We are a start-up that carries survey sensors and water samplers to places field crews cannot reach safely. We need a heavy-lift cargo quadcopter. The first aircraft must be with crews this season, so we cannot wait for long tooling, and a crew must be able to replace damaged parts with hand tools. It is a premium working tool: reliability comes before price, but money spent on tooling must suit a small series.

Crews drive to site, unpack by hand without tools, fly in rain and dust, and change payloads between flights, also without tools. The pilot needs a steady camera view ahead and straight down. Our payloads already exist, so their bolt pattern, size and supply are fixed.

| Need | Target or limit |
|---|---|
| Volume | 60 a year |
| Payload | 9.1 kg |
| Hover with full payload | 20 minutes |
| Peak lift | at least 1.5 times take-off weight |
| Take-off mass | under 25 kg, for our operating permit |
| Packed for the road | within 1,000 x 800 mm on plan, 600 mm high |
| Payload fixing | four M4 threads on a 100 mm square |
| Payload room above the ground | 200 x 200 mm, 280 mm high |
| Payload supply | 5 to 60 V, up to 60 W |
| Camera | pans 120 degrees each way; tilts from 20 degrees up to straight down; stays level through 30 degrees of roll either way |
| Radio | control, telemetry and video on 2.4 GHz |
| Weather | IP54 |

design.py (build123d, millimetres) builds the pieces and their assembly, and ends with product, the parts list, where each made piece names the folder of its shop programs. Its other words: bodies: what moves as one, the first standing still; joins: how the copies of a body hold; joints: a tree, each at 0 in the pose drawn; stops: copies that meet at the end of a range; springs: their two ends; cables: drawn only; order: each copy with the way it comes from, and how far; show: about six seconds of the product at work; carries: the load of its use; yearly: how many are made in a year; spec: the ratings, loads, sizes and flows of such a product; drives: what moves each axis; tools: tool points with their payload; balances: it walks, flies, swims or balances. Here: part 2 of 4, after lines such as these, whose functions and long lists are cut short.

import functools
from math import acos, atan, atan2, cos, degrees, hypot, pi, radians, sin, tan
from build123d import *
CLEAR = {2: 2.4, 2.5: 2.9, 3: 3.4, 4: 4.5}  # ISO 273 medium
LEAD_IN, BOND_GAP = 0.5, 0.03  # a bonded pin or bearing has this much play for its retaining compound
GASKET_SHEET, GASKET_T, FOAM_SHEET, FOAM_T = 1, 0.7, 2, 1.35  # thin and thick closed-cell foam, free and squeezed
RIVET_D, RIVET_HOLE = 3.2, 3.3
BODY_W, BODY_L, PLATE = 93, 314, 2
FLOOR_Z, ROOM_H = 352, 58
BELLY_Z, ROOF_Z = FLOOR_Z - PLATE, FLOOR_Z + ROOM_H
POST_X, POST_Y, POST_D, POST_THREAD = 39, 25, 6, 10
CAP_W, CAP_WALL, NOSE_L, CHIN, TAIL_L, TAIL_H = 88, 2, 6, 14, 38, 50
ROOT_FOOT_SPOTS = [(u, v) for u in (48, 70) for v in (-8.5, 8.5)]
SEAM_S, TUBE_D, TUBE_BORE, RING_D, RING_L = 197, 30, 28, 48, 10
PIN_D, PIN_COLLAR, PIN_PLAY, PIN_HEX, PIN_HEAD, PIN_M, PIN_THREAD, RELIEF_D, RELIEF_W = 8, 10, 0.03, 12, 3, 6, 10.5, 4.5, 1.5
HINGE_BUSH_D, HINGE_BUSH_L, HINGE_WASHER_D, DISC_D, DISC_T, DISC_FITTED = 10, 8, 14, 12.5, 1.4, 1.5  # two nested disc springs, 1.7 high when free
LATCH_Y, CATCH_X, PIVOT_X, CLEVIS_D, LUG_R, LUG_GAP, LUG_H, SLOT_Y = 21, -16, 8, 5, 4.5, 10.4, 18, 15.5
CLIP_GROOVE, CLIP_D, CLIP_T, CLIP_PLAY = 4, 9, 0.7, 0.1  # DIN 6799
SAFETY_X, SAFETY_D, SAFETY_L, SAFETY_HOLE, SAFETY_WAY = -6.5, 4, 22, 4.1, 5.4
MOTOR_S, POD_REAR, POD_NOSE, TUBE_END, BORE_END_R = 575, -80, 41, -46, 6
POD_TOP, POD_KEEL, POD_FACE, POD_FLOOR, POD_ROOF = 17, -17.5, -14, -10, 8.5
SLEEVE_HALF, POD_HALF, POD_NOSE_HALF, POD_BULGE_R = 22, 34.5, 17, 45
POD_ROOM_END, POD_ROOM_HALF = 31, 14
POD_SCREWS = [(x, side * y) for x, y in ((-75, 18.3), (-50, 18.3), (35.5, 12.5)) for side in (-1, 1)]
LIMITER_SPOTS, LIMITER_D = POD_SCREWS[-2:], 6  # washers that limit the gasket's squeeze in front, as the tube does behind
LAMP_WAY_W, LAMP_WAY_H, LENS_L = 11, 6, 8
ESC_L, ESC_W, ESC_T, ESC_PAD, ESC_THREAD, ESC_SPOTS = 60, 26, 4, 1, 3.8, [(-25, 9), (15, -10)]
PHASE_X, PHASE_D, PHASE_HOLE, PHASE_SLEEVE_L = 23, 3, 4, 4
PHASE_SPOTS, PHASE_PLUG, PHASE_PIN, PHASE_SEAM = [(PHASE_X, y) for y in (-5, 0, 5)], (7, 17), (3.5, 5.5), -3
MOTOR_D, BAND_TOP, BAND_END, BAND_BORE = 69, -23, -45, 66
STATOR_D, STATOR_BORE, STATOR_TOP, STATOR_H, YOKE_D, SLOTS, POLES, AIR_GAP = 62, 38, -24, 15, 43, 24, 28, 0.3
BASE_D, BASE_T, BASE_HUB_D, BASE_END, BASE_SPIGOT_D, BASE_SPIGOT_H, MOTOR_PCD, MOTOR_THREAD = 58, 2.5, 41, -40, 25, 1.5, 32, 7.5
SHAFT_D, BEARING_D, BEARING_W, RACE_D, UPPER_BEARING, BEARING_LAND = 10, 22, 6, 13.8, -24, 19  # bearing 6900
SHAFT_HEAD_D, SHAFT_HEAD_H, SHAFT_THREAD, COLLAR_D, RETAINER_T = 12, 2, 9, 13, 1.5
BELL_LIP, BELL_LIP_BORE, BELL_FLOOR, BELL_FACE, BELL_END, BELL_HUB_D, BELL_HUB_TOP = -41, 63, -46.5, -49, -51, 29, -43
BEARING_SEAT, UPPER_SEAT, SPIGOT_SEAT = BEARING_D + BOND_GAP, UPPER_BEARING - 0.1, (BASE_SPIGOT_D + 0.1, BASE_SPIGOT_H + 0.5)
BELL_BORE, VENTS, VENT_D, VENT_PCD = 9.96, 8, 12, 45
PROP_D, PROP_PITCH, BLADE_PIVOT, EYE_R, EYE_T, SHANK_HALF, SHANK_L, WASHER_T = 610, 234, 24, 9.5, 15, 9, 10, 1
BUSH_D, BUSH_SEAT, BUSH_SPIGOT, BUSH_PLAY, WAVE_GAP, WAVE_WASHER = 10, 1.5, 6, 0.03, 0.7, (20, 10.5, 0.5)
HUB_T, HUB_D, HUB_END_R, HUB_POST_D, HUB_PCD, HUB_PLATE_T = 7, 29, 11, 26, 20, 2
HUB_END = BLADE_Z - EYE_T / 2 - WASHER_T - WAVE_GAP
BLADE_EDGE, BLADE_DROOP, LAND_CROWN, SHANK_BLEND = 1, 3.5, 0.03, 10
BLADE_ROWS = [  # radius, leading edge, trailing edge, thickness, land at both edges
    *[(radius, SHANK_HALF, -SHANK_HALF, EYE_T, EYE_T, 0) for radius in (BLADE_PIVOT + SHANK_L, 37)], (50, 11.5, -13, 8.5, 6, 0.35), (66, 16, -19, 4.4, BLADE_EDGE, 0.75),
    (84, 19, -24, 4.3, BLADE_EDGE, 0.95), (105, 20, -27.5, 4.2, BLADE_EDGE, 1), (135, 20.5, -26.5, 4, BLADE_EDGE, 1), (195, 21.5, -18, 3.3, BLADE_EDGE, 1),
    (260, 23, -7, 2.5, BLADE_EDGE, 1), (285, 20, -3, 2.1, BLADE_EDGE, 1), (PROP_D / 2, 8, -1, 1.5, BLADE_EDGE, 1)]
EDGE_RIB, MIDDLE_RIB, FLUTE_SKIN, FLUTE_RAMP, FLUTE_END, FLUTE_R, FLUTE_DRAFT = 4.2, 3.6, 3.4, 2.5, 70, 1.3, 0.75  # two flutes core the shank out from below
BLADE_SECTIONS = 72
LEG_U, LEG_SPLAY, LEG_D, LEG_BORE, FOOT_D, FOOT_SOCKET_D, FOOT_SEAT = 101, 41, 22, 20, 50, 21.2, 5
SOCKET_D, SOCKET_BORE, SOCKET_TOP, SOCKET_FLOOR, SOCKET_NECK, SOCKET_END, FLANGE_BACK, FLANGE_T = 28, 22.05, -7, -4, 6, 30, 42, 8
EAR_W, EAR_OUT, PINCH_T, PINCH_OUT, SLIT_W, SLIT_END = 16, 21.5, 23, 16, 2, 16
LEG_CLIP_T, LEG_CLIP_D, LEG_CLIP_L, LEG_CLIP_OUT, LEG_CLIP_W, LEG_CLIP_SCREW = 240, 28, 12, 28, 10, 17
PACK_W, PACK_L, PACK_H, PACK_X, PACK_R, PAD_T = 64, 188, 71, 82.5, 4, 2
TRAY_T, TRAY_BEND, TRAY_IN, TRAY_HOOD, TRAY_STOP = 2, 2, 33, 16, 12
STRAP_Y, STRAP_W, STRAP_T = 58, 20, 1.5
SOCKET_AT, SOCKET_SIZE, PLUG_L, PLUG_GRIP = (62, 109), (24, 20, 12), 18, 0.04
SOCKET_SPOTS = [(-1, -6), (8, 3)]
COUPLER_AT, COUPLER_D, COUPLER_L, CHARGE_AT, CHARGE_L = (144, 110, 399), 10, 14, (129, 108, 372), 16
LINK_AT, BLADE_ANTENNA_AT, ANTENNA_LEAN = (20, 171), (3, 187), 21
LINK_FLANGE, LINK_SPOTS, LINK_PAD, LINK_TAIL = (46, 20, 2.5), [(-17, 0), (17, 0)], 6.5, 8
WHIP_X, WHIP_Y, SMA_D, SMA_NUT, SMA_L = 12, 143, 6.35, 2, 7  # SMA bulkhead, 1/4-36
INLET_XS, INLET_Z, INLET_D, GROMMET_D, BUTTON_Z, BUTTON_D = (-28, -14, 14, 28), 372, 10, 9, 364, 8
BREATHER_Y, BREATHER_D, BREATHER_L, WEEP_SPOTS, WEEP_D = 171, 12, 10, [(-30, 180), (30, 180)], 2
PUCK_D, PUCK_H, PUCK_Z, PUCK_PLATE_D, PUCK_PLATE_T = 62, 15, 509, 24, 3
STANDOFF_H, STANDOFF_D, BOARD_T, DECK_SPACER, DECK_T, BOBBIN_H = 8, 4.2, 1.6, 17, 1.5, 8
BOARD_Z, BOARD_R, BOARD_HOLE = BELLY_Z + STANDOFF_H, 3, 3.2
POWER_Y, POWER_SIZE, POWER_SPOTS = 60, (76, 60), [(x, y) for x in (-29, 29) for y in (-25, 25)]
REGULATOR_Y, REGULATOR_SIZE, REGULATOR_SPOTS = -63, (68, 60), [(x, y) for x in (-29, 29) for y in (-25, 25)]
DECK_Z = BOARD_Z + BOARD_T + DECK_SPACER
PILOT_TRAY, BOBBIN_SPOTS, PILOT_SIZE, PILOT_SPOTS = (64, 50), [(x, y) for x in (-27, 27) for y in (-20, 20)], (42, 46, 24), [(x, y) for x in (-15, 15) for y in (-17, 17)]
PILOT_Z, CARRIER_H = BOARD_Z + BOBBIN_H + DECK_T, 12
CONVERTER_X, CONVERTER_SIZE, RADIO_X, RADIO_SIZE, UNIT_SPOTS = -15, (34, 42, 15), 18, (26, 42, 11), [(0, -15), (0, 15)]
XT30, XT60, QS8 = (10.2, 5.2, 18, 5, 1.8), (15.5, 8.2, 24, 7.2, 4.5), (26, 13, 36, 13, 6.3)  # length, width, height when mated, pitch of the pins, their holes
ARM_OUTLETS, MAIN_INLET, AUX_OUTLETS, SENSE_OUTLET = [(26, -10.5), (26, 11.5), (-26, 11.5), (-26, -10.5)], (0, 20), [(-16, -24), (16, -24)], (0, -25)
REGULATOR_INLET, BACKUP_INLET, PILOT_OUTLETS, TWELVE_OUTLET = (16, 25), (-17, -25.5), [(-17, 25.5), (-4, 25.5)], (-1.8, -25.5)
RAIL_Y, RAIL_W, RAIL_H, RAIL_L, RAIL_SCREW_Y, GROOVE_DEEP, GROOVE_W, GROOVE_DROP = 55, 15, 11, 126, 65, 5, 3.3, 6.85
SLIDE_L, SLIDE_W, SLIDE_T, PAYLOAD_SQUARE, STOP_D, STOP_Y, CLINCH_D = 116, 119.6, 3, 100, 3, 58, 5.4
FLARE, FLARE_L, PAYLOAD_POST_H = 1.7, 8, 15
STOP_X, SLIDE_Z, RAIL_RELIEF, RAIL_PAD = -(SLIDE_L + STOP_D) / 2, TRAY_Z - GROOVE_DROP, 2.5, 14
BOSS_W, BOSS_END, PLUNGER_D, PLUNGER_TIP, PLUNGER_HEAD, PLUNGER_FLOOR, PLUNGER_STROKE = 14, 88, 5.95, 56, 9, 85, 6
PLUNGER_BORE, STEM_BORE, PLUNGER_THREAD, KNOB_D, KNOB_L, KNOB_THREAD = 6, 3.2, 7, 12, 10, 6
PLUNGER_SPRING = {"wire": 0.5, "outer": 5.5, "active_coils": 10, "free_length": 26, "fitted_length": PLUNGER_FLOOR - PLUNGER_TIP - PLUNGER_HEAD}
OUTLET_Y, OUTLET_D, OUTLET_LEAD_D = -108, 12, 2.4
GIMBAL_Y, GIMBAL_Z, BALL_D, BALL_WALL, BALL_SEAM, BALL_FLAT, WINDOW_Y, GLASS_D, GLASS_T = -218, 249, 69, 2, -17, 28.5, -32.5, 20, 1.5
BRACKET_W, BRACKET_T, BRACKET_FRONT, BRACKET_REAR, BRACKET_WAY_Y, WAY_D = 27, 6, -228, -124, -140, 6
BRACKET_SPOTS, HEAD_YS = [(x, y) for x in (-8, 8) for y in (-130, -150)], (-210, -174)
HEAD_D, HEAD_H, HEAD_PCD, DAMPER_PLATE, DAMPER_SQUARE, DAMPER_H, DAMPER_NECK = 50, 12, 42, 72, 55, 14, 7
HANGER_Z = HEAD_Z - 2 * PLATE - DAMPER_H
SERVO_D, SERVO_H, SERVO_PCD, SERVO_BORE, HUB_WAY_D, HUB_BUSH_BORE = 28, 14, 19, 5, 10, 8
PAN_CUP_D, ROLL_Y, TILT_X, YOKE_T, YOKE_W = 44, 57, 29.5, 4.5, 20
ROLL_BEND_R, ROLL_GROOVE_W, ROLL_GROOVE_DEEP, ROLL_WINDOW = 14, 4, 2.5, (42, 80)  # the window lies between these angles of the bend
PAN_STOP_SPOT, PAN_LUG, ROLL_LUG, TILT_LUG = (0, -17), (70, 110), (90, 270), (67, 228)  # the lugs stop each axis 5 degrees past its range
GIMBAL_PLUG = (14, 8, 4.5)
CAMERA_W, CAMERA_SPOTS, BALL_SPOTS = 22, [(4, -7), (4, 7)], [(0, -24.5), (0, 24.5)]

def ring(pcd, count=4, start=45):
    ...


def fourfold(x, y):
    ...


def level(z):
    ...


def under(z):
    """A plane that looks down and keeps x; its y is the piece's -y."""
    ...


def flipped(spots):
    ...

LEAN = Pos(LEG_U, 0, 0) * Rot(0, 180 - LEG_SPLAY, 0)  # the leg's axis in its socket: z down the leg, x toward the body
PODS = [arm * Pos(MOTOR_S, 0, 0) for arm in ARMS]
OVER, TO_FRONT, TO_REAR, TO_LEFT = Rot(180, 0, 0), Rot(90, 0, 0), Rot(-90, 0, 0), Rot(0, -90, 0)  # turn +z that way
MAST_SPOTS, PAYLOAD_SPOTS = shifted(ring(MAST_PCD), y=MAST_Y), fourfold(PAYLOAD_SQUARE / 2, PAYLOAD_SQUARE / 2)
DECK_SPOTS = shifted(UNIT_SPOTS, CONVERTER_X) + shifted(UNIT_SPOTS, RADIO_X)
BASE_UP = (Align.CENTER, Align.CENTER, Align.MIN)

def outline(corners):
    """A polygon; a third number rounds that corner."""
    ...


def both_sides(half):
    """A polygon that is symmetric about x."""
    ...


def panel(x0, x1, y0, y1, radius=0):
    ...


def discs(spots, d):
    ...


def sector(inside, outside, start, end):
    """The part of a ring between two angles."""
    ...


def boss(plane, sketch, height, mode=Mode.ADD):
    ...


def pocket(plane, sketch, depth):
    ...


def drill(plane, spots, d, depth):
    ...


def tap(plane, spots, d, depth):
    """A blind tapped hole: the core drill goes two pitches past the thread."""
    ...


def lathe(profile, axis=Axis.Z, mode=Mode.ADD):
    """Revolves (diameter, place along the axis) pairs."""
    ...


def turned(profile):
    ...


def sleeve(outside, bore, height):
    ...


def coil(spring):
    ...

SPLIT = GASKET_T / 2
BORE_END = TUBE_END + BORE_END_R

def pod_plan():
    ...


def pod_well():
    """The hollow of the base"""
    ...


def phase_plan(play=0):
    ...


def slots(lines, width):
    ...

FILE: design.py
def make_pod_gasket():
    """Foam, which takes only 0.2 kN to squeeze by a third and leaves the screws' force to the tube"""
    top = level(GASKET_SHEET)
    with BuildPart() as part:
        boss(Plane.XY, pod_plan(), GASKET_SHEET)
        pocket(top, pod_well(), GASKET_SHEET)
        pocket(top, panel(POD_REAR, BORE_END + 5, -TUBE_D / 2, TUBE_D / 2), GASKET_SHEET)
        drill(top, POD_SCREWS, 3.2, GASKET_SHEET)
        drill(top, LIMITER_SPOTS, LIMITER_D + 0.2, GASKET_SHEET)
    return part.part


def make_lamp_lens():
    """The origin is on the pod's nose; the tongue fills the lamp's way."""
    with BuildPart() as part:
        boss(Plane.XZ.offset(-POD_NOSE_HALF), outline([(0, -8), (LENS_L - 2, -6, 2), (LENS_L, 3, 3), (3, POD_TOP - 1, 2), (0, POD_TOP - 1)]), 2 * POD_NOSE_HALF)
        boss(level(-POD_TOP), both_sides([(0, POD_NOSE_HALF - 1), (LENS_L, POD_NOSE_HALF - 4, 3)]), 2 * POD_TOP, Mode.INTERSECT)
        boss(level(SPLIT + 0.1), panel(POD_ROOM_END + 1 - POD_NOSE, 0, 0.1 - LAMP_WAY_W / 2, LAMP_WAY_W / 2 - 0.1), LAMP_WAY_H - SPLIT - 0.2)
    return part.part


# ---------------------------------------------------------------- motor
BASE_TOP, LOWER_BEARING_TOP, STATOR_END = POD_FACE + BASE_SPIGOT_H, BASE_END + BEARING_W, STATOR_TOP - STATOR_H
BASE_OUTSIDE = [(STATOR_BORE - 2.05, BASE_END), (STATOR_BORE - 0.05, STATOR_END), (STATOR_BORE - 0.05, STATOR_TOP), (BASE_HUB_D, STATOR_TOP), (BASE_HUB_D, POD_FACE - BASE_T),
                (BASE_D, POD_FACE - BASE_T), (BASE_D, POD_FACE), (BASE_SPIGOT_D, POD_FACE), (BASE_SPIGOT_D, BASE_TOP - 0.3), (BASE_SPIGOT_D - 0.6, BASE_TOP)]
BASE_INSIDE = [(BEARING_D + 0.6, BASE_TOP), (BEARING_SEAT, BASE_TOP - 0.3), (BEARING_SEAT, UPPER_SEAT), (BEARING_LAND, UPPER_SEAT),
               (BEARING_LAND, LOWER_BEARING_TOP), (BEARING_SEAT, LOWER_BEARING_TOP), (BEARING_SEAT, BASE_END + 0.3), (BEARING_D + 0.6, BASE_END)]
BELL_OUTSIDE = [(BELL_HUB_D, BELL_END), (BELL_HUB_D, BELL_FACE), (MOTOR_D - 5, BELL_FACE), (MOTOR_D, BELL_FLOOR), (MOTOR_D, BAND_END),
                (BAND_BORE - 0.05, BAND_END), (BAND_BORE - 0.05, BELL_LIP - 0.4), (BAND_BORE - 0.85, BELL_LIP), (COLLAR_D, BELL_LIP), (COLLAR_D, BASE_END)]
SHAFT_TOP = UPPER_BEARING + BEARING_W - 0.2
SHAFT_OUTSIDE = [(SHAFT_D - 1, SHAFT_TOP), (SHAFT_D, SHAFT_TOP - LEAD_IN), (SHAFT_D, BELL_END), (SHAFT_HEAD_D - 0.04, BELL_END), (SHAFT_HEAD_D - 0.04, BELL_END - SHAFT_HEAD_H)]


def make_motor_base():
    """The lower bearing takes the lift on its shoulder; the upper one is bonded where the spacer sets it."""
    with BuildPart() as part:
        lathe(BASE_OUTSIDE + BASE_INSIDE)
        tap(level(POD_FACE), ring(MOTOR_PCD), 4, MOTOR_THREAD)
        drill(level(POD_FACE), PHASE_SPOTS, PHASE_HOLE, BASE_T)
    return part.part


def make_bell():
    """With its shaft and magnets it is balanced to G2.5, by putty inside its floor"""
    with BuildPart() as part:
        lathe([(BELL_BORE, BELL_END), *BELL_OUTSIDE, (BELL_BORE, BASE_END)])
        lathe([(COLLAR_D, BELL_LIP), (COLLAR_D, BELL_HUB_TOP), (BELL_HUB_D, BELL_HUB_TOP), (BELL_HUB_D, BELL_FLOOR), (BELL_LIP_BORE, BELL_FLOOR), (BELL_LIP_BORE, BELL_LIP)], mode=Mode.SUBTRACT)
        drill(level(BELL_FLOOR), ring(VENT_PCD, VENTS), VENT_D, BELL_FLOOR - BELL_END)
        drill(level(BELL_HUB_TOP), ring(HUB_PCD), 3, BELL_HUB_TOP - BELL_END)
    return part.part


def make_motor_shaft():
    """Its head is the spigot that centres the propeller hub."""
    with BuildPart() as part:
        lathe([(0, SHAFT_TOP), *SHAFT_OUTSIDE, (0, BELL_END - SHAFT_HEAD_H)])
        tap(level(SHAFT_TOP), [(0, 0)], 4, SHAFT_THREAD)
    return part.part


SPACER = (COLLAR_D, SHAFT_D + 0.1, UPPER_BEARING - LOWER_BEARING_TOP)
RETAINER = (COLLAR_D, 4.2, RETAINER_T)


def make_bearing_spacer():
    return sleeve(*SPACER)


def make_retainer():
    return sleeve(*RETAINER)


def make_stator_core():
    with BuildPart() as part:
        with BuildSketch(level(STATOR_END)):
            Circle(STATOR_D / 2)
            Circle(STATOR_D / 2 - 1, mode=Mode.SUBTRACT)
            with PolarLocations(STATOR_D / 2, SLOTS, 180 / SLOTS):
                Rectangle(4, 1.8, mode=Mode.SUBTRACT)
            with PolarLocations((STATOR_D + YOKE_D) / 4 - 0.5, SLOTS):
                Rectangle((STATOR_D - YOKE_D) / 2, 2.4)
            Circle(YOKE_D / 2)
            Circle(STATOR_BORE / 2, mode=Mode.SUBTRACT)
        extrude(amount=STATOR_H)
    return part.part


def make_winding():
    """A coil on each tooth, joined by the ring of their leads."""
    start, length = YOKE_D / 2 + 0.5, (STATOR_D - YOKE_D) / 2 - 1.8
    with BuildPart() as one:
        with BuildSketch(Plane.YZ.offset(start)):
            with Locations((0, STATOR_TOP - STATOR_H / 2 + 0.5)):
                SlotOverall(STATOR_H + 9, 5.5, rotation=90)
            with Locations((0, STATOR_TOP - STATOR_H / 2)):
                Rectangle(2.4, STATOR_H, mode=Mode.SUBTRACT)
        extrude(amount=length)
    with BuildPart() as part:
        with PolarLocations(0, SLOTS):
            add(one.part)
        lathe([(2 * start + 1, STATOR_TOP + 1), (2 * start + 7, STATOR_TOP + 1), (2 * start + 7, STATOR_TOP + 2), (2 * start + 1, STATOR_TOP + 2)])
    return part.part


def make_magnet_ring():
    with BuildPart() as part:
        with BuildSketch(level(STATOR_END)):
            with PolarLocations((STATOR_D / 2 + AIR_GAP + BAND_BORE / 2 + 0.2) / 2, POLES):
                Rectangle(BAND_BORE / 2 + 0.2 - STATOR_D / 2 - AIR_GAP, 5.8)
        extrude(amount=STATOR_H)
        lathe([(BAND_BORE, BAND_END), (MOTOR_D, BAND_END), (MOTOR_D, BAND_TOP), (BAND_BORE, BAND_TOP)])
    return part.part


# ---------------------------------------------------------------- propeller
PIVOT_SPOTS = [(-BLADE_PIVOT, 0), (BLADE_PIVOT, 0)]


def hub_plan():
    with BuildSketch() as sketch:
        SlotCenterToCenter(2 * BLADE_PIVOT, 2 * HUB_END_R)
        Circle(HUB_D / 2)
        fillet([v for v in sketch.vertices() if abs(hypot(v.X, v.Y) - HUB_D / 2) < 0.01], 10)
    return sketch.sketch


def make_hub():
    """The post between the blades carries the lower plate and stops their folding."""
    with BuildPart() as part:
        boss(level(BELL_END), hub_plan(), -HUB_T)
        boss(level(BELL_END), discs([(0, 0)], HUB_POST_D), HUB_END - BELL_END)
        drill(level(BELL_END), [(0, 0)], SHAFT_HEAD_D, BELL_END - HUB_END)
        drill(level(BELL_END), ring(HUB_PCD), CLEAR[3], BELL_END - HUB_END)
        drill(level(BELL_END), PIVOT_SPOTS, 4, HUB_T)
        drill(under(BELL_END - HUB_T), PIVOT_SPOTS, BUSH_D, BUSH_SEAT)
    return part.part


def make_hub_plate():
    with BuildPart() as part:
        boss(Plane.XY, hub_plan(), HUB_PLATE_T)
        drill(level(HUB_PLATE_T), ring(HUB_PCD), CLEAR[3], HUB_PLATE_T)
        drill(level(HUB_PLATE_T), PIVOT_SPOTS, BUSH_SPIGOT, HUB_PLATE_T)
        drill(level(HUB_PLATE_T), [(0, 0)], 10, HUB_PLATE_T)
    return part.part


BUSH_L, BUSH_BORE = BELL_END - HUB_T + BUSH_SEAT - HUB_END, 4.2
BUSH_BODY = [(BUSH_SPIGOT - BUSH_PLAY - 0.4, 0.2 - HUB_PLATE_T), (BUSH_SPIGOT - BUSH_PLAY, 0.4 - HUB_PLATE_T), (BUSH_SPIGOT - BUSH_PLAY, 0), (BUSH_D - BUSH_PLAY, 0), (BUSH_D - BUSH_PLAY, BUSH_L)]


def make_blade_bush():
    """Seated in the hub and in the plate, it takes the blade's 1.5 kN in double shear. The screw clamps only metal and ends in a vent of the bell; a wave washer sets the blade's friction"""
    return turned([(BUSH_BORE, BUSH_BODY[0][1]), *BUSH_BODY, (BUSH_BORE, BUSH_L)])


def even_rows(rows, count):
    """Rows at even steps, on curves that pass through the given ones and never overshoot them."""
    rates = [[(v - u) / (b[0] - a[0]) for u, v in zip(a, b)] for a, b in zip(rows, rows[1:])]
    slopes = [rates[0], *([2 * p * q / (p + q) if p * q > 0 else 0 for p, q in zip(a, b)] for a, b in zip(rates, rates[1:])), rates[-1]]
    out = []
    for i in range(count):
        radius = rows[0][0] + (rows[-1][0] - rows[0][0]) * i / (count - 1)
        k = max(j for j in range(len(rows) - 1) if rows[j][0] <= radius)
        step = rows[k + 1][0] - rows[k][0]
        t = (radius - rows[k][0]) / step
        out.append([(1 - t) ** 2 * ((1 + 2 * t) * a + t * step * p) + t * t * ((3 - 2 * t) * b + (t - 1) * step * q) for a, b, p, q in zip(rows[k], rows[k + 1], slopes[k], slopes[k + 1])])
    return out


def chord_line(row):
    """The leading and the trailing edge of a row, about the blade's pivot."""
    radius, lead, trail, *_, share = row
    slope, droop = share * PROP_PITCH / (2 * pi * radius), BLADE_DROOP * share * (2 * radius / PROP_D) ** 2
    return [Vector(radius - BLADE_PIVOT, y, (y - (lead + trail) / 2) * slope - droop) for y in (lead, trail)]


def mean_line(row, k):
    """The middle of a row's section at the share k of its chord, and half its thickness there; both edges keep a land."""
    (lead, trail), (*_, thick, land, share) = chord_line(row), row
    body = (thick - land) * abs(sin(pi * k ** (1 - 0.35 * share))) ** (0.6 + 0.3 * share)
    return lead + (trail - lead) * k + Vector(0, 0, share * body), Vector(0, 0, (land + body) / 2)


def aerofoil(row):
    """Square at the root, and hollow below where it has its full twist. The lands are crowned for draft."""
    steps, (lead, trail), (*_, land, _) = (0, 0.04, 0.15, 0.35, 0.6, 0.85, 1), chord_line(row), row
    crown, stations = Vector(0, LAND_CROWN * land, 0), [(k, *mean_line(row, k)) for k in steps]
    back, face = ([middle + half * way + crown * (2 * k - 1) for k, middle, half in stations] for way in (1, -1))
    return Face(Wire([Edge.make_spline(back, parameters=steps), Edge.make_three_point_arc(back[-1], trail, face[-1]),
                      Edge.make_spline(face, parameters=steps), Edge.make_three_point_arc(face[0], lead, back[0])]))


def shank_section():
    """As high as the eye, and flat above and below, where the thrust washers bear."""
    with BuildSketch(Plane.YZ) as sketch:
        with BuildLine():
            y, z = SHANK_HALF - LAND_CROWN * EYE_T, EYE_T / 2
            for side in (1, -1):
                ThreePointArc((side * y, -z), (side * SHANK_HALF, 0), (side * y, z))
                Line((-y, side * z), (y, side * z))
        make_face()
    return sketch.sketch


def flute_section(row, side):
    """Open below, between the middle rib and the leading (1) or trailing (-1) one. The skin over it thickens outward until the flute runs out."""
    radius, lead, trail, *_, share = row
    skin, splay = Vector(0, 0, FLUTE_SKIN + FLUTE_RAMP * share ** 2), side * EYE_T * tan(radians(FLUTE_DRAFT))
    walls = [0.5 - side * y / (lead - trail) for y in ((lead - trail) / 2 - EDGE_RIB, MIDDLE_RIB / 2)]
    outer, inner = (middle + half - skin for middle, half in (mean_line(row, k) for k in walls))
    corners = [(outer.Y + splay, outer.Z - EYE_T), (outer.Y, outer.Z, FLUTE_R), (inner.Y, inner.Z, FLUTE_R), (inner.Y - splay, inner.Z - EYE_T)]
    return Plane.YZ.offset(radius - BLADE_PIVOT) * outline(corners[::side])


@functools.cache
def blade_core():
    """The bore and the two flutes that start from it, so that the eye's wall runs straight on as the outer ribs."""
    with BuildPart() as part:
        for side in (1, -1):
            sections = [flute_section(row, side) for row in even_rows(BLADE_ROWS, BLADE_SECTIONS) if row[0] < FLUTE_END]
            extrude(sections[0], SHANK_L, dir=(-1, 0, 0))
            loft(sections)
        boss(level(EYE_T / 2), discs([(0, 0)], BUSH_D + 0.2), -1.5 * EYE_T)
    return part.part


@functools.cache
def make_ccw_blade():
    """The shank leaves the eye at its full height and tapers into the aerofoil without a step. Blades are paired to 0.05 g and balanced on their hub."""
    with BuildPart() as part:
        drafted = 2 * EYE_R - EYE_T * tan(radians(1))
        lathe([(0, -EYE_T / 2), (drafted, -EYE_T / 2), (2 * EYE_R, 0), (drafted, EYE_T / 2), (0, EYE_T / 2)])
        extrude(shank_section(), SHANK_L, dir=(1, 0, 0))
        fillet([edge for edge in part.edges() if EYE_R / 4 < edge.center().X < EYE_R / 2], SHANK_BLEND)
        loft([aerofoil(row) for row in even_rows(BLADE_ROWS, BLADE_SECTIONS)])
        add(blade_core(), mode=Mode.SUBTRACT)
    return part.part


def make_cw_blade():
    with BuildPart() as part:
        add(make_ccw_blade().mirror(Plane.XZ))
    return part.part


# ---------------------------------------------------------------- legs
def on_leg(t, inward):
    """A point of the socket's side view."""
    point = (LEAN * Pos(inward, 0, t)).position
    return point.X, point.Z


def socket_end_view():
    with BuildSketch() as sketch:
        Circle(SOCKET_D / 2)
        add(outline([(0, -EAR_W / 2), (EAR_OUT, -EAR_W / 2, 1), (EAR_OUT, EAR_W / 2, 1), (0, EAR_W / 2)]))
        fillet([v for v in sketch.vertices() if abs(hypot(v.X, v.Y) - SOCKET_D / 2) < 0.01 and v.X > 0], 3.1)
    return sketch.sketch


def socket_side_view(t):
    """The flange, and the socket as far as t."""
    top_edge = LEG_U + SOCKET_TOP / sin(radians(LEG_SPLAY))  # where the socket's top leaves the flange
    ear = [on_leg(t, EAR_OUT)] if t > SOCKET_NECK else []
    return outline([(FLANGE_BACK, 0), (top_edge, 0, 5.2), on_leg(SOCKET_TOP, -SOCKET_D / 2), on_leg(t, -SOCKET_D / 2), *ear,
                    on_leg(SOCKET_NECK, EAR_OUT), (78, -FLANGE_T, 8), (FLANGE_BACK, -FLANGE_T, 3)])


def make_leg_socket():
    """The flange lies under the belly. A cross cut frees the slit collar, which meets the tube at 0.1 kN; the pinch screw gives 1.5 kN at 1.2 N m."""
    half, axis = SOCKET_D / 2, Plane(LEAN)
    with BuildPart() as part:
        boss(Plane.XZ.offset(-half), socket_side_view(SOCKET_NECK), SOCKET_D)
        with BuildSketch(axis.offset(SOCKET_TOP - 1)):
            add(panel(-half - 1, 0, -half - 1, half + 1))
            Circle(half, mode=Mode.SUBTRACT)
        extrude(amount=SOCKET_END, mode=Mode.SUBTRACT)
        boss(axis.offset(SOCKET_NECK), socket_end_view(), SOCKET_END - SOCKET_NECK)
        drill(axis.offset(SOCKET_END), [(0, 0)], SOCKET_BORE, SOCKET_END - SOCKET_FLOOR)
        chamfer(part.edges().filter_by(GeomType.CIRCLE).filter_by(lambda edge: abs(edge.radius - SOCKET_BORE / 2) < 0.01).sort_by(Axis.Z)[0], LEAD_IN)
        pocket(axis.offset(SOCKET_END), panel(0, EAR_OUT, -SLIT_W / 2, SLIT_W / 2), SOCKET_END - SLIT_END)
        pocket(axis.offset(SLIT_END), panel(0, EAR_OUT, -half, half), SLIT_W)
        ears = Plane(LEAN * Plane.XZ.offset(half).location)
        drill(ears, [(PINCH_OUT, PINCH_T)], CLEAR[4], half)
        drill(ears, [(PINCH_OUT, PINCH_T)], 4, SOCKET_D)
        drill(Plane.XY, ROOT_FOOT_SPOTS, CLEAR[4], 2 * FLANGE_T)
    return part.part


def make_leg_clip():
    """A slit collar on each rear leg, with a lug toward the body."""
    half, side = LEG_CLIP_W / 2, Plane.XZ.offset(LEG_CLIP_W / 2)
    with BuildPart() as part:
        with BuildSketch(level(-LEG_CLIP_L / 2)):
            Circle(LEG_CLIP_D / 2)
            add(panel(0, LEG_CLIP_OUT, -half, half, 2))
            Circle(LEG_D / 2, mode=Mode.SUBTRACT)
            add(panel(0, LEG_CLIP_OUT, -0.5, 0.5), mode=Mode.SUBTRACT)
        extrude(amount=LEG_CLIP_L)
        drill(side, [(LEG_CLIP_SCREW, 0)], CLEAR[2], half)
        drill(side, [(LEG_CLIP_SCREW, 0)], 1.8, LEG_CLIP_W)
    return part.part


def make_foot():
    with BuildPart() as part:
        Sphere(FOOT_D / 2)
        drill(under(-FOOT_D / 2), [(0, 0)], FOOT_SOCKET_D, FOOT_D / 2 + FOOT_SEAT)
    return part.part


# ---------------------------------------------------------------- belly mount
def rail_features(plan):
    """The origin is on the slide's middle plane; the rail lies on the +y side."""
    boss(level(GROOVE_DROP), plan, -RAIL_H)
    pocket(level(GROOVE_W / 2), panel(-RAIL_L, RAIL_L, 0, RAIL_Y + GROOVE_DEEP), GROOVE_W)
    pocket(Plane.XZ.offset(-RAIL_Y), both_sides([(RAIL_L / 2 - FLARE_L, GROOVE_W / 2), (RAIL_L / 2, GROOVE_W / 2 + FLARE)]), GROOVE_DEEP)  # the mouth
    inner, outer = POST_X - RAIL_PAD / 2, POST_X + RAIL_PAD / 2
    for x0, x1 in ((-RAIL_L, -outer), (-inner, inner), (outer, RAIL_L)):  # it bears only round its screws; the straps pass above
        pocket(level(GROOVE_DROP), panel(x0, x1, 0, BOSS_END), RAIL_RELIEF)
    drill(level(GROOVE_DROP), [(x, RAIL_SCREW_Y) for x in (-POST_X, POST_X)], 4, RAIL_H)


def rail_plan(middle=()):
    end, back, thin = RAIL_L / 2, RAIL_Y + RAIL_W, RAIL_Y + GROOVE_DEEP + 2.5
    ear = [(end, thin, 2), (POST_X + 14, thin, 5), (POST_X + 5, back, 4), (POST_X - 5, back, 4), (POST_X - 14, thin, 5), *middle]
    return outline([(-end, RAIL_Y), (end, RAIL_Y), *ear, *[(-x, *rest) for x, *rest in reversed(ear)]])


def latch_rail_plan():
    return rail_plan([(BOSS_W / 2, RAIL_Y + GROOVE_DEEP + 2.5, 5), (BOSS_W / 2, BOSS_END, 2)])


def make_front_rail():
    with BuildPart() as part:
        rail_features(rail_plan())
        drill(level(GROOVE_DROP), [(STOP_X, STOP_Y)], STOP_D + BOND_GAP, RAIL_H)
        mirror(about=Plane.XZ, mode=Mode.REPLACE)
    return part.part


def make_latch_rail():
    with BuildPart() as part:
        rail_features(latch_rail_plan())
        drill(Plane.XZ.offset(-RAIL_Y), [(0, 0)], PLUNGER_BORE, PLUNGER_FLOOR - RAIL_Y)
        drill(Plane.XZ.offset(-RAIL_Y), [(0, 0)], STEM_BORE, BOSS_END - RAIL_Y)
    return part.part

def make_payload_slide():
    """Takes a payload on four M4 posts on a 100 mm square. It latches either way round; the slanted corner pushes the plunger back as it goes in."""
    end, half, notch = SLIDE_L / 2, SLIDE_W / 2, PLUNGER_BORE / 2 + 0.1
    edge = [(end, half, 1), (notch, half), (notch, PLUNGER_TIP - 0.3), (-notch, PLUNGER_TIP - 0.3), (-notch, half), (10 - end, half), (-end, PLUNGER_TIP - 1)]
    with BuildPart() as part:
        boss(Plane.XY, outline([*edge, *[(-x, -y, *radius) for x, y, *radius in edge]]), SLIDE_T)
        for x, y in fourfold(24, 24):
            pocket(level(SLIDE_T), panel(x - 19, x + 19, y - 19, y + 19, 8), SLIDE_T)
        drill(level(SLIDE_T), PAYLOAD_SPOTS, CLINCH_D, SLIDE_T)
    return part.part


PLUNGER_STEP, PLUNGER_L = PLUNGER_FLOOR - PLUNGER_STROKE - PLUNGER_TIP, BOSS_END + 5 - PLUNGER_TIP
PLUNGER_BODY = [(2.2, PLUNGER_L), (3, PLUNGER_L - 0.4), (3, PLUNGER_STEP), (4.2, PLUNGER_STEP), (4.2, PLUNGER_HEAD), (PLUNGER_D, PLUNGER_HEAD), (PLUNGER_D, 0)]
KNOB_BODY = [(7, 0), (7, 3), (KNOB_D, 6), (KNOB_D, KNOB_L)]


def make_plunger():
    return turned([(0, PLUNGER_L), *PLUNGER_BODY, (0, 0)])


def make_plunger_knob():
    with BuildPart() as part:
        lathe([(0, 0), *KNOB_BODY, (0, KNOB_L)])
        tap(under(0), [(0, 0)], 3, KNOB_THREAD)
    return part.part


def make_plunger_spring():
    return coil(PLUNGER_SPRING)


# ---------------------------------------------------------------- boards and decks
# Both boards are given a conformal coat after their test.
def holed_plate(size, thickness, *holes):
    with BuildPart() as part:
        with BuildSketch():
            RectangleRounded(*size, BOARD_R)
        extrude(amount=thickness)
        for spots, d in holes:
            drill(level(thickness), spots, d, thickness)
    return part.part


def pin_holes(size, *spots):
    *_, pitch, hole = size
    return [(x + side * pitch / 2, y) for x, y in spots for side in (-1, 1)], hole


def make_power_board():
    return holed_plate(POWER_SIZE, BOARD_T, (POWER_SPOTS, BOARD_HOLE), pin_holes(QS8, MAIN_INLET), pin_holes(XT60, *ARM_OUTLETS), pin_holes(XT30, *AUX_OUTLETS))


def make_regulator_board():
    return holed_plate(REGULATOR_SIZE, BOARD_T, (REGULATOR_SPOTS, BOARD_HOLE), pin_holes(XT30, REGULATOR_INLET))


def make_deck():
    with BuildPart() as part:
        add(holed_plate(REGULATOR_SIZE, DECK_T, (REGULATOR_SPOTS + DECK_SPOTS, CLEAR[3])))
        for y0, y1 in ((21, 40), (-40, -21)):  # room for the plugs of the board below
            pocket(level(DECK_T), panel(-24, 24, y0, y1, 2), DECK_T)
    return part.part


def make_pilot_tray():
    return holed_plate(PILOT_TRAY, DECK_T, (BOBBIN_SPOTS + PILOT_SPOTS, CLEAR[3]), ([(0, 0)], 26))


# ---------------------------------------------------------------- gimbal
DAMPER_SPOTS, HEAD_SPOTS, SERVO_SPOTS = fourfold(DAMPER_SQUARE / 2, DAMPER_SQUARE / 2), ring(HEAD_PCD), ring(SERVO_PCD)
HEAD_INSERTS = [(0, y - GIMBAL_Y) for y in HEAD_YS]
HEAD_TAIL = HEAD_INSERTS[1][1] + 7
PAN_Z, ROLL_FACE, TILT_FACE = HANGER_Z - SERVO_H, ROLL_Y - SERVO_H, TILT_X - SERVO_H


def make_gimbal_bracket():
    with BuildPart() as part:
        boss(Plane.XY, panel(-BRACKET_W / 2, BRACKET_W / 2, BRACKET_FRONT, BRACKET_REAR, 3), -BRACKET_T)
        drill(Plane.XY, BRACKET_SPOTS, 3, BRACKET_T)
        drill(Plane.XY, [(0, y) for y in HEAD_YS], CLEAR[4], BRACKET_T)
        drill(Plane.XY, [(0, BRACKET_WAY_Y)], GROMMET_D, BRACKET_T)
    return part.part


def make_gimbal_head():
    """Covers the gimbal's controller; its tail reaches back under the bracket and holds the socket."""
    length, width, high = GIMBAL_PLUG
    with BuildPart() as part:
        with BuildSketch():
            Circle(HEAD_D / 2)
            add(panel(-12, 12, 0, HEAD_TAIL, 4))
        extrude(amount=HEAD_H)
        chamfer(part.edges().group_by(Axis.Z)[-1], 1)
        drill(under(0), [(0, 0)], HEAD_D - 4, HEAD_H - 2)
        boss(Plane.XY, discs(HEAD_SPOTS, 6), HEAD_H - 2)
        boss(level(HEAD_H - 6.5), discs(HEAD_INSERTS[:1], 10), 5)
        drill(under(0), HEAD_SPOTS, 1.8, 7)
        drill(level(HEAD_H), HEAD_INSERTS, 5, 6.5)
        pocket(level(4), panel(-2.5, 2.5, 15, HEAD_TAIL), 4)
        pocket(level(high), panel(-length / 2 - 0.1, length / 2 + 0.1, HEAD_TAIL - width / 2, HEAD_TAIL), high)
    return part.part


def damper_plate(*holes):
    with BuildPart() as part:
        with BuildSketch():
            RectangleRounded(DAMPER_PLATE, DAMPER_PLATE, 9)
            with PolarLocations(DAMPER_PLATE / 2 + 18, 2):
                Circle(22, mode=Mode.SUBTRACT)
        extrude(amount=PLATE)
        for spots, d in ((DAMPER_SPOTS, DAMPER_NECK), *holes):
            drill(level(PLATE), spots, d, PLATE)
    return part.part


def make_damper_plate():
    return damper_plate((HEAD_SPOTS, CLEAR[2]), ([(0, 0)], HUB_WAY_D))


def make_hanger_plate():
    return damper_plate((SERVO_SPOTS, CLEAR[2.5]), ([(0, 0)], HUB_WAY_D), ([PAN_STOP_SPOT], 3))


def make_pan_arm():
    """A cup round the pan motor, and an arm down to a second cup round the roll motor"""
    low, back, face = PAN_Z - YOKE_T, ROLL_Y + YOKE_T, Plane.XZ.offset(-ROLL_Y)
    with BuildPart() as part:
        boss(Plane.YZ.offset(-YOKE_W / 2), outline([(0, low), (ROLL_Y - 4, low, 8), (ROLL_Y - 4, 0), (back, 0), (back, PAN_Z + 4, 16), (0, PAN_Z + 4)]), YOKE_W)
        lathe([(0, low), (PAN_CUP_D, low, 3), (PAN_CUP_D, HANGER_Z - 1.5), (0, HANGER_Z - 1.5)])
        drill(level(HANGER_Z), [(0, 0)], PAN_CUP_D - 4, SERVO_H)
        boss(level(PAN_Z), sector(SERVO_D + 2, PAN_CUP_D - 2, *PAN_LUG), SERVO_H - 1.5)
        boss(face.offset(-YOKE_T), discs([(0, 0)], SERVO_D + 5), YOKE_T + SERVO_H - 2)
        boss(face, discs([(0, 0)], SERVO_D + 1), SERVO_H, Mode.SUBTRACT)
        boss(face, sector(SERVO_D + 1, SERVO_D + 5, *ROLL_LUG), SERVO_H + YOKE_T - 1)
        for plane in (level(PAN_Z), face):
            drill(plane, SERVO_SPOTS, CLEAR[2.5], YOKE_T)
            drill(plane, [(0, 0)], HUB_WAY_D, YOKE_T)
        drill(face.offset(5), [(0, low - 12)], 5, 12)
    return part.part


def make_roll_arm():
    """Reaches round the right of the ball from the roll motor to the tilt motor. The leads run in a groove and leave by a square-ended window in the bend."""
    inner, outer = ROLL_FACE - YOKE_T, TILT_X + YOKE_T
    bend, groove = Pos(TILT_X - ROLL_BEND_R, inner - ROLL_BEND_R), level(ROLL_GROOVE_W / 2)
    groove_end = TILT_X - ROLL_BEND_R + (ROLL_BEND_R + YOKE_T) * cos(radians(ROLL_WINDOW[1]))
    back, side = Plane.XZ.offset(-ROLL_FACE), Plane.YZ.offset(outer)
    with BuildPart() as part:
        boss(level(-YOKE_W / 2), outline([(0, inner), (TILT_X, inner, ROLL_BEND_R), (TILT_X, 0), (outer, 0), (outer, ROLL_FACE, ROLL_BEND_R + YOKE_T), (0, ROLL_FACE)]), YOKE_W)
        boss(back, discs([(0, 0)], SERVO_D), YOKE_T)
        boss(side, discs([(0, 0)], SERVO_D + 4), -YOKE_T)
        for plane, way in ((back, -1), (side, 1)):
            drill(plane, SERVO_SPOTS, CLEAR[2.5], way * YOKE_T)
            drill(plane, [(0, 0)], HUB_WAY_D, way * YOKE_T)
        pocket(groove, panel(0, groove_end, inner - 1, inner + ROLL_GROOVE_DEEP), ROLL_GROOVE_W)  # cable way
        pocket(groove, bend * sector(2 * (ROLL_BEND_R - 1), 2 * (ROLL_BEND_R + YOKE_T + 1), *ROLL_WINDOW), ROLL_GROOVE_W)
    return part.part


def ball_wall():
    Sphere(BALL_D / 2, rotation=(0, 90, 0))
    Sphere(BALL_D / 2 - BALL_WALL, rotation=(0, 90, 0), mode=Mode.SUBTRACT)


def make_ball_shell():
    """The tilt motor lies in a cup in its right side. Soft sealant fills the lead hole and seats the ball's screws"""
    right, front, seam = Plane.YZ.offset(BALL_FLAT), Plane.XZ.offset(-WINDOW_Y), Plane.YZ.offset(BALL_SEAM)
    with BuildPart() as part:
        ball_wall()
        boss(right, discs([(0, 0)], SERVO_D + 5), TILT_FACE - 2.5 - BALL_FLAT)
        boss(right, discs([(0, 0)], 38), -2)
        boss(front, discs([(0, 0)], GLASS_D + 3), -4.5)
        boss(seam, discs(BALL_SPOTS, 7), 36)
        split(bisect_by=seam)
        split(bisect_by=right, keep=Keep.BOTTOM)
        split(bisect_by=front, keep=Keep.BOTTOM)
        boss(right, sector(SERVO_D + 5, SERVO_D + 10, *TILT_LUG), YOKE_T)
        drill(right, [(0, 0)], SERVO_D + 1, BALL_FLAT - TILT_FACE)
        drill(Plane.YZ.offset(TILT_FACE), SERVO_SPOTS, CLEAR[2.5], 2.5)
        drill(Plane.YZ.offset(TILT_FACE), [(0, 0)], WAY_D, 2.5)
        drill(front, [(0, 0)], GLASS_D + 0.2, GLASS_T)
        drill(front, [(0, 0)], GLASS_D - 3, 5)
        drill(seam, BALL_SPOTS, 1.8, -7)
    return part.part


def make_ball_gasket():
    """Foam in the ball's seam"""
    return sleeve(59, 55.4, GASKET_SHEET)


def make_ball_cap():
    """Carries the camera."""
    seam, outside = Plane.YZ.offset(BALL_SEAM), Plane.YZ.offset(-BALL_D / 2)
    with BuildPart() as part:
        ball_wall()
        boss(seam, discs(BALL_SPOTS, 7.6), -8)
        split(bisect_by=seam.offset(-GASKET_T), keep=Keep.BOTTOM)
        boss(seam, discs(BALL_SPOTS, 6), -2)  # pads that limit the gasket's squeeze
        boss(outside, discs(CAMERA_SPOTS, 8), (BALL_D - CAMERA_W) / 2)
        Sphere(BALL_D / 2, rotation=(0, 90, 0), mode=Mode.INTERSECT)
        drill(outside, BALL_SPOTS + CAMERA_SPOTS, CLEAR[2], -BALL_D / 2)
        drill(seam.offset(-2), BALL_SPOTS, 4.6, BALL_D)
        drill(Plane.YZ.offset(-CAMERA_W / 2 - 8), CAMERA_SPOTS, 4.4, BALL_D)
    return part.part


# ---------------------------------------------------------------- standard parts
def hexagon(flats):
    with BuildSketch() as sketch:
        RegularPolygon(flats / 2, 6, major_radius=False)
    return sketch.sketch


@functools.cache
def screw(standard, d, length):
    head, high, key = {
        "ISO4762": {2: (3.8, 2, 1.5), 2.5: (4.5, 2.5, 2), 3: (5.5, 3, 2.5), 4: (7, 4, 3)},
        "ISO7380": {2.5: (4.7, 1.4, 1.5), 3: (5.7, 1.65, 2), 4: (7.6, 2.2, 2.5)},
        "TAPPING": {2.2: (4.2, 1.8, 1.5)}}[standard][d]
    crown = [(head, 0.9 * high), (0.9 * head, high)] if standard == "ISO4762" else [(head, 0.15 * high), (0.85 * head, 0.5 * high), (0.5 * head, high)]
    with BuildPart() as part:
        lathe([(0, -length), (0.77 * d, -length), (d, 0.12 * d - length), (d, 0), (head, 0), *crown, (0, high)])
        pocket(level(high), hexagon(key), 0.55 * high)
    return part.part


def nut(d, flats, high, collar=0):
    with BuildPart() as part:
        boss(Plane.XY, hexagon(flats), high)
        if collar:
            boss(level(high), discs([(0, 0)], 0.9 * flats), collar)
        drill(level(high + collar), [(0, 0)], d, high + collar)
    return part.part


def dowel(d, length):
    return turned([(0, 0), (0.8 * d, 0), (d, 0.1 * d), (d, length - 0.1 * d), (0.8 * d, length), (0, length)])


def clevis_pin():
    """The origin is under its head."""
    d, groove = CLEVIS_D - PIN_PLAY, -LUG_H - CLIP_PLAY
    below = groove - CLIP_T - 0.05
    return turned([(0, below - 2), (d - 1, below - 2), (d, below - 1.5), (d, below), (CLIP_GROOVE, below), (CLIP_GROOVE, groove), (d, groove), (d, 0), (8, 0), (8, 1), (7, 1.5), (0, 1.5)])


def e_clip():
    with BuildPart() as part:
        add(sleeve(CLIP_D, CLIP_GROOVE, CLIP_T))
        pocket(level(CLIP_T), panel(0, CLIP_D, -0.4 * CLIP_GROOVE, 0.4 * CLIP_GROOVE), CLIP_T)
    return part.part


def safety_pin():
    d = SAFETY_D - 0.05
    return turned([(0, -SAFETY_L), (d - 1, -SAFETY_L), (d, LEAD_IN - SAFETY_L), (d, 0), (6, 0), (6, 1), (4, 1.5), (4, 3), (8, 4), (8, 5), (0, 5)])


def disc_springs():
    cone = DISC_FITTED - DISC_T
    return turned([(PIN_M + 0.2, cone), (DISC_D, 0), (DISC_D, DISC_T), (PIN_M + 0.2, DISC_FITTED)])


def blind_rivet(grip):
    """As set; the origin is under its head."""
    return turned([(0, -grip - 3), (RIVET_D, -grip - 3), (4.6, -grip - 1), (4.6, -grip - 0.2), (RIVET_D, -grip), (RIVET_D, 0), (6.4, 0), (5, 0.9), (0, 0.9)])


def grommet(hole, bore):
    return turned([(bore, -CAP_WALL - 1.5), (hole + 3, -CAP_WALL - 1.5), (hole + 3, -CAP_WALL), (hole, -CAP_WALL), (hole, 0), (hole + 3, 0), (hole + 2, 1.5), (bore, 1.5)])


def cable_bush(hole, bore, length):
    """Keeps leads off a plate's edge; sealant fills the one in the belly"""
    return turned([(bore, -length), (hole - 0.5, -length), (hole + 0.5, 1 - length), (hole + 0.5, 0), (hole + 3, 0), (hole + 2, 1.5), (bore, 1.5)])


def studded(body, height, d=3):
    """A spacer or rubber mount with a stud below and a thread above."""
    with BuildPart() as part:
        boss(Plane.XY, body, height)
        boss(Plane.XY, discs([(0, 0)], d), -6)
        drill(level(height), [(0, 0)], d, 2 * d)
    return part.part


# ---------------------------------------------------------------- bought units
def case(size, radius, spots=(), d=3):
    with BuildPart() as part:
        Box(*size, align=BASE_UP)
        fillet(part.edges().filter_by(Axis.Z), radius)
        if spots:
            drill(under(0), flipped(spots), d, 6)
    return part.part


def make_pack():
    with BuildPart() as part:
        Box(PACK_W, PACK_L, PACK_H, align=BASE_UP)
        fillet(part.edges(), PACK_R)
    return part.part


def make_strap():
    """Round the pack and its tray; the origin is under the middle of the pack."""
    half, low, t = PACK_W / 2, -PAD_T - TRAY_T, STRAP_T
    with BuildPart() as part:
        face = Plane.XZ.offset(-STRAP_W / 2)
        boss(face, outline([(-half - t, low - t, t), (half + t, low - t, t), (half + t, PACK_H + t, PACK_R + t), (-half - t, PACK_H + t, PACK_R + t)]), STRAP_W)
        boss(face, outline([(-half, low), (half, low), (half, PACK_H, PACK_R), (-half, PACK_H, PACK_R)]), STRAP_W, Mode.SUBTRACT)
    return part.part


def make_pack_socket():
    length, width, high = SOCKET_SIZE
    with BuildPart() as part:
        boss(Plane.YZ.offset(-length / 2), panel(-width / 2, width / 2, 0, high, 2), length)
        pocket(Plane.YZ.offset(length / 2), panel(2 - width / 2, width / 2 - 2, 4.5, high - 4.5, 1), 8)
        drill(level(high), SOCKET_SPOTS, 3, high)
    return part.part


def make_pack_plug():
    length, width, high = SOCKET_SIZE
    with BuildPart() as part:
        boss(Plane.YZ.offset(length / 2), panel(-width / 2, width / 2, 0, high, 3), PLUG_L)
        boss(Plane.YZ.offset(length / 2), panel(2 - (width + PLUG_GRIP) / 2, (width + PLUG_GRIP) / 2 - 2, 4.5, high - 4.5, 1), -8)
    return part.part


def keyed(length, width):
    """The outline of an XT plug: the chamfered end, toward -x, is minus."""
    return both_sides([(-length / 2, width / 4), (width / 4 - length / 2, width / 2), (length / 2, width / 2)])


def board_socket(size):
    (length, width, high, *_), (pins, hole) = size, pin_holes(size, (0, 0))
    with BuildPart() as part:
        boss(Plane.XY, keyed(length, width), high / 2)
        boss(Plane.XY, discs(pins, hole - 0.25), -3)
        pocket(level(high / 2), keyed(length - 1.6, width - 1.6), high / 3)
    return part.part


def board_plug(size):
    length, width, high, *_ = size
    with BuildPart() as part:
        boss(level(high / 2), keyed(length, width), high / 2)
        boss(level(high / 2), keyed(length - 1.6 + PLUG_GRIP, width - 1.6 + PLUG_GRIP), -high / 3)
    return part.part


def make_lead_coupler():
    return turned([(0, 0), (COUPLER_D - 2, 0), (COUPLER_D, 2), (COUPLER_D, COUPLER_L - 2), (COUPLER_D - 2, COUPLER_L), (0, COUPLER_L)])


def make_charge_plug():
    length, width, *_ = XT60
    with BuildPart() as part:
        boss(Plane.XY, keyed(length, width), CHARGE_L)
        pocket(under(0), keyed(length - 1.6, width - 1.6), CHARGE_L / 2)
    return part.part


def make_charge_cap():
    length, width, *_ = XT60
    with BuildPart() as part:
        boss(level(-1), keyed(length + 2, width + 2), 7)
        pocket(level(6), keyed(length - 2 * PLUG_GRIP, width - 2 * PLUG_GRIP), 6)
    return part.part


def make_link_socket():
    length, width, *_ = QS8
    with BuildPart() as part:
        boss(level(-LINK_TAIL), keyed(length, width), LINK_TAIL + 14)
        with BuildSketch():
            SlotOverall(*LINK_FLANGE[:2])
        extrude(amount=LINK_FLANGE[2])
        drill(level(LINK_FLANGE[2]), LINK_SPOTS, 3.2, LINK_FLANGE[2])
        pocket(level(14), keyed(length - 2, width - 2), 12)
    return part.part


def make_link_plug():
    length, width, *_ = QS8
    with BuildPart() as part:
        boss(level(2), keyed(length - 2 + PLUG_GRIP, width - 2 + PLUG_GRIP), 12)
        boss(Plane.XZ.offset(-width / 2 - 1), outline([(-14, 14), (14, 14), (14, 37, 5), (-14, 34, 5)]), width + 2)
    return part.part


def make_breather():
    """A membrane under its head lets air pass to the barometers and keeps water out"""
    with BuildPart() as part:
        boss(Plane.XY, hexagon(17), 5)
        boss(Plane.XY, discs([(0, 0)], BREATHER_D), -BREATHER_L)
        drill(under(-BREATHER_L), [(0, 0)], 7, BREATHER_L + 3)
    return part.part


def make_phase_plug():
    """It stands on the motor's flange and reaches through the pod's floor; the cover brings the controller's socket down on it"""
    d, length = PHASE_PIN
    with BuildPart() as part:
        boss(level(POD_FACE), phase_plan(), PHASE_SEAM - POD_FACE)
        boss(level(PHASE_SEAM), discs(PHASE_SPOTS, d + PLUG_GRIP), length)
    return part.part


def make_gimbal_socket():
    length, width, high = GIMBAL_PLUG
    with BuildPart() as part:
        Box(length, width, high, align=BASE_UP)
        pocket(level(high - 1), panel(1 - length / 2, length / 2 - 1, 0, width / 2), high - 2)
    return part.part


def make_gimbal_plug():
    length, width, high = GIMBAL_PLUG
    with BuildPart() as part:
        boss(Plane.XY, panel(-length / 2, length / 2, width / 2, 1.5 * width), high)
        boss(level(1), panel(1 - (length + PLUG_GRIP) / 2, (length + PLUG_GRIP) / 2 - 1, 0, width / 2), high - 2)
    return part.part


def make_gimbal_controller():
    """The camera's video lead passes through its notch."""
    with BuildPart() as part:
        add(case((26, 24, 5), 2))
        pocket(level(5), panel(-2, 2, 0.8, 12), 5)
    return part.part


def make_sma_jack():
    """The flange lies behind a wall of 2 mm, whose outside is z = 0."""
    with BuildPart() as part:
        lathe([(0, -9), (4, -9), (4, -4), (SMA_D, -4), (SMA_D, SMA_L), (0, SMA_L)])
        boss(level(-4), hexagon(8), 2)
    return part.part


def make_whip():
    return turned([(SMA_D, 0), (10, 0), (10, 40), (7, 48), (5, 166), (3, 168), (0, 168), (0, 6), (SMA_D, 6)])


def make_blade_antenna():
    with BuildPart() as part:
        lathe([(SMA_D, 0), (11, 0), (11, 17), (0, 17), (0, 6), (SMA_D, 6)])
        leaning = Plane(Pos(0, 0, 13) * Rot(0, ANTENNA_LEAN, 0))
        for z, width, thick in ((0, 9, 6), (24, 18, 6), (55, 11, 5), (84, 2.5, 2)):
            with BuildSketch(leaning.offset(z)):
                Ellipse(width / 2, thick / 2)
        loft()
    return part.part


def make_puck():
    return turned([(0, 0), (PUCK_D - 4, 0), (PUCK_D, 2), (PUCK_D, 8), (PUCK_D - 12, PUCK_H, 8), (0, PUCK_H)])


def make_speed_controller():
    """Spreader and board, with two capacitors and the motor's socket below and the lamp at the front; the origin is on the spreader."""
    seam = PHASE_SEAM + ESC_PAD - POD_ROOF
    with BuildPart() as part:
        boss(Plane.XY, panel(-ESC_L / 2, ESC_L / 2, -ESC_W / 2, ESC_W / 2, 3), -ESC_T)
        boss(Plane.YZ.offset(-20), discs([(y, -ESC_T - 4.8) for y in (-6, 6)], 10), 20)
        boss(level(-ESC_T), panel(5, 15, -5, 5), -1.5)
        boss(level(-ESC_T), panel(ESC_L / 2 - 3, ESC_L / 2, -3, 3), -2.5)
        boss(Plane.XY, phase_plan(), seam)
        drill(under(seam), PHASE_SPOTS, PHASE_PIN[0], PHASE_PIN[1] + 0.5)
        drill(Plane.XY, ESC_SPOTS, CLEAR[2.5], ESC_T)
    return part.part


def make_thermal_pad():
    return holed_plate((ESC_L, ESC_W), ESC_PAD, (ESC_SPOTS, CLEAR[2.5]))


def make_autopilot():
    length, width, high = PILOT_SIZE
    with BuildPart() as part:
        add(case((length, width, CARRIER_H), 3, PILOT_SPOTS))
        boss(level(CARRIER_H), panel(-17, 17, -17, 17), high - CARRIER_H)
        chamfer(part.edges().group_by(Axis.Z)[-1], 2)
    return part.part


def make_converter():
    length, width, high = CONVERTER_SIZE
    with BuildPart() as part:
        add(case(CONVERTER_SIZE, 2, UNIT_SPOTS))
        pocket(level(high), slots([((x, -width), (x, width)) for x in range(-12, 13, 4)], 2), 4)
    return part.part


def make_arming_button():
    return turned([(0, -14), (6, -14), (6, -9), (BUTTON_D, -9), (BUTTON_D, 0), (11, 0), (11, 2), (6, 2), (6, 4.5, 1), (0, 4.5)])


def make_payload_outlet():
    return turned([(0, -PLATE - 12), (8, -PLATE - 12), (8, -PLATE - 8), (OUTLET_D, -PLATE - 8), (OUTLET_D, 0), (15, 0), (15, 2), (OUTLET_D, 2), (OUTLET_D, 6), (9, 6), (9, 1), (0, 1)])


def make_damper():
    neck, lip, h = DAMPER_NECK, DAMPER_NECK + 3, DAMPER_H
    half = [(lip - 2, -PLATE - 1.5), (lip, -PLATE), (neck, -PLATE), (neck, 0), (lip + 1, 0), (lip + 1, 1.5), (15, 4.5)]
    return turned([(3, -PLATE - 1.5), *half, *[(d, h - z) for d, z in reversed(half)], (3, h + PLATE + 1.5)])


def make_servo_stator():
    with BuildPart() as part:
        lathe([(SERVO_BORE, 0), (SERVO_D, 0), (SERVO_D, 4), (23, 4), (23, 9), (SERVO_BORE, 9)])
        drill(under(0), SERVO_SPOTS, 2.5, 4.5)
    return part.part


def make_servo_rotor():
    with BuildPart() as part:
        lathe([(SERVO_BORE, 9.05), (23.1, 9.05), (23.1, 4.1), (SERVO_D, 4.1), (SERVO_D, SERVO_H), (SERVO_BORE, SERVO_H)])
        drill(level(SERVO_H), SERVO_SPOTS, 2.5, 4.5)
    return part.part


def make_camera():
    with BuildPart() as part:
        boss(Plane.XZ.offset(-16), panel(-CAMERA_W / 2, CAMERA_W / 2, -13, 13, 1), 24)
        boss(Plane.XZ, discs([(0, 0)], 17), 25.5)
        drill(Plane.YZ.offset(-CAMERA_W / 2), CAMERA_SPOTS, 2, -5)
    return part.part


# ---------------------------------------------------------------- assembly
SCREWS = {  # standard, thread, length; each that goes into a metal thread has a locking patch, which also seals it
    "Foot screw": ("ISO4762", 4, 16), "Roof screw": ("ISO7380", 4, 8), "Root screw": ("ISO7380", 4, 6), "Pinch screw": ("ISO4762", 4, 16),
    "Standoff screw": ("ISO7380", 3, 12), "Rail screw": ("ISO7380", 4, 12), "Cap screw": ("ISO7380", 3, 6), "Cover screw": ("ISO7380", 3, 12), "Link screw": ("ISO7380", 3, 6),
    "Mast screw": ("ISO7380", 3, 6), "Socket screw": ("ISO7380", 3, 6), "Board screw": ("ISO7380", 3, 6), "Unit screw": ("ISO7380", 3, 6),
    "Pod screw": ("ISO4762", 3, 10), "Controller screw": ("ISO4762", 2.5, 8), "Motor screw": ("ISO7380", 4, 10), "Shaft screw": ("ISO7380", 4, 8),
    "Hub screw": ("ISO4762", 3, 35), "Blade screw": ("ISO7380", 4, 30), "Bracket screw": ("ISO7380", 3, 8), "Head screw": ("ISO7380", 4, 12),
    "Plate screw": ("TAPPING", 2.2, 6.5), "Shell screw": ("TAPPING", 2.2, 6.5), "Servo screw": ("ISO7380", 2.5, 8), "Short servo screw": ("ISO7380", 2.5, 6), "Camera screw": ("ISO4762", 2, 12),
    "Stop screw": ("ISO7380", 3, 6), "Clip screw": ("TAPPING", 2.2, 9.5)}


def on(places, spots, z, turn=Rot()):
    """A place for each spot on each of the places."""
    return [place * Pos(x, y, z) * turn for place in places for x, y in spots]


def copies(piece, places, shift=Pos()):
    return [place * shift * piece for place in places]


def screws(name, places):
    return copies(screw(*SCREWS[name]), places)


WORLD = [Pos()]
TAIL_Y, TAIL_TOP = BODY_L / 2 + TAIL_L, BELLY_Z + TAIL_H
PACKS = [Pos(PACK_X, 0, FLOOR_Z), Pos(-PACK_X, 0, FLOOR_Z) * Rot(0, 0, 180)]
JACKS = [Pos(-WHIP_X, WHIP_Y, BELLY_Z) * OVER, Pos(WHIP_X, WHIP_Y, BELLY_Z) * OVER, Pos(*BLADE_ANTENNA_AT, TAIL_TOP)]
BEARINGS = [pod * Pos(0, 0, z) for pod in PODS for z in (BASE_END, UPPER_BEARING)]
DECK = Pos(0, REGULATOR_Y, DECK_Z)
POWER_TOP, REGULATOR_TOP = Pos(0, POWER_Y, BOARD_Z + BOARD_T), Pos(0, REGULATOR_Y, BOARD_Z + BOARD_T)
ARM_PLUGS, MAIN_PLUG = [POWER_TOP * Pos(x, y) * Rot(0, 0, 0 if x > 0 else 180) for x, y in ARM_OUTLETS], POWER_TOP * Pos(*MAIN_INLET) * Rot(0, 0, 180)
AUX_PLUGS = on([POWER_TOP], AUX_OUTLETS, 0) + on([REGULATOR_TOP], [REGULATOR_INLET], 0)
PLUNGER, LINK = Pos(0, PLUNGER_TIP, SLIDE_Z) * TO_REAR, Pos(*LINK_AT, TAIL_TOP + FOAM_T)
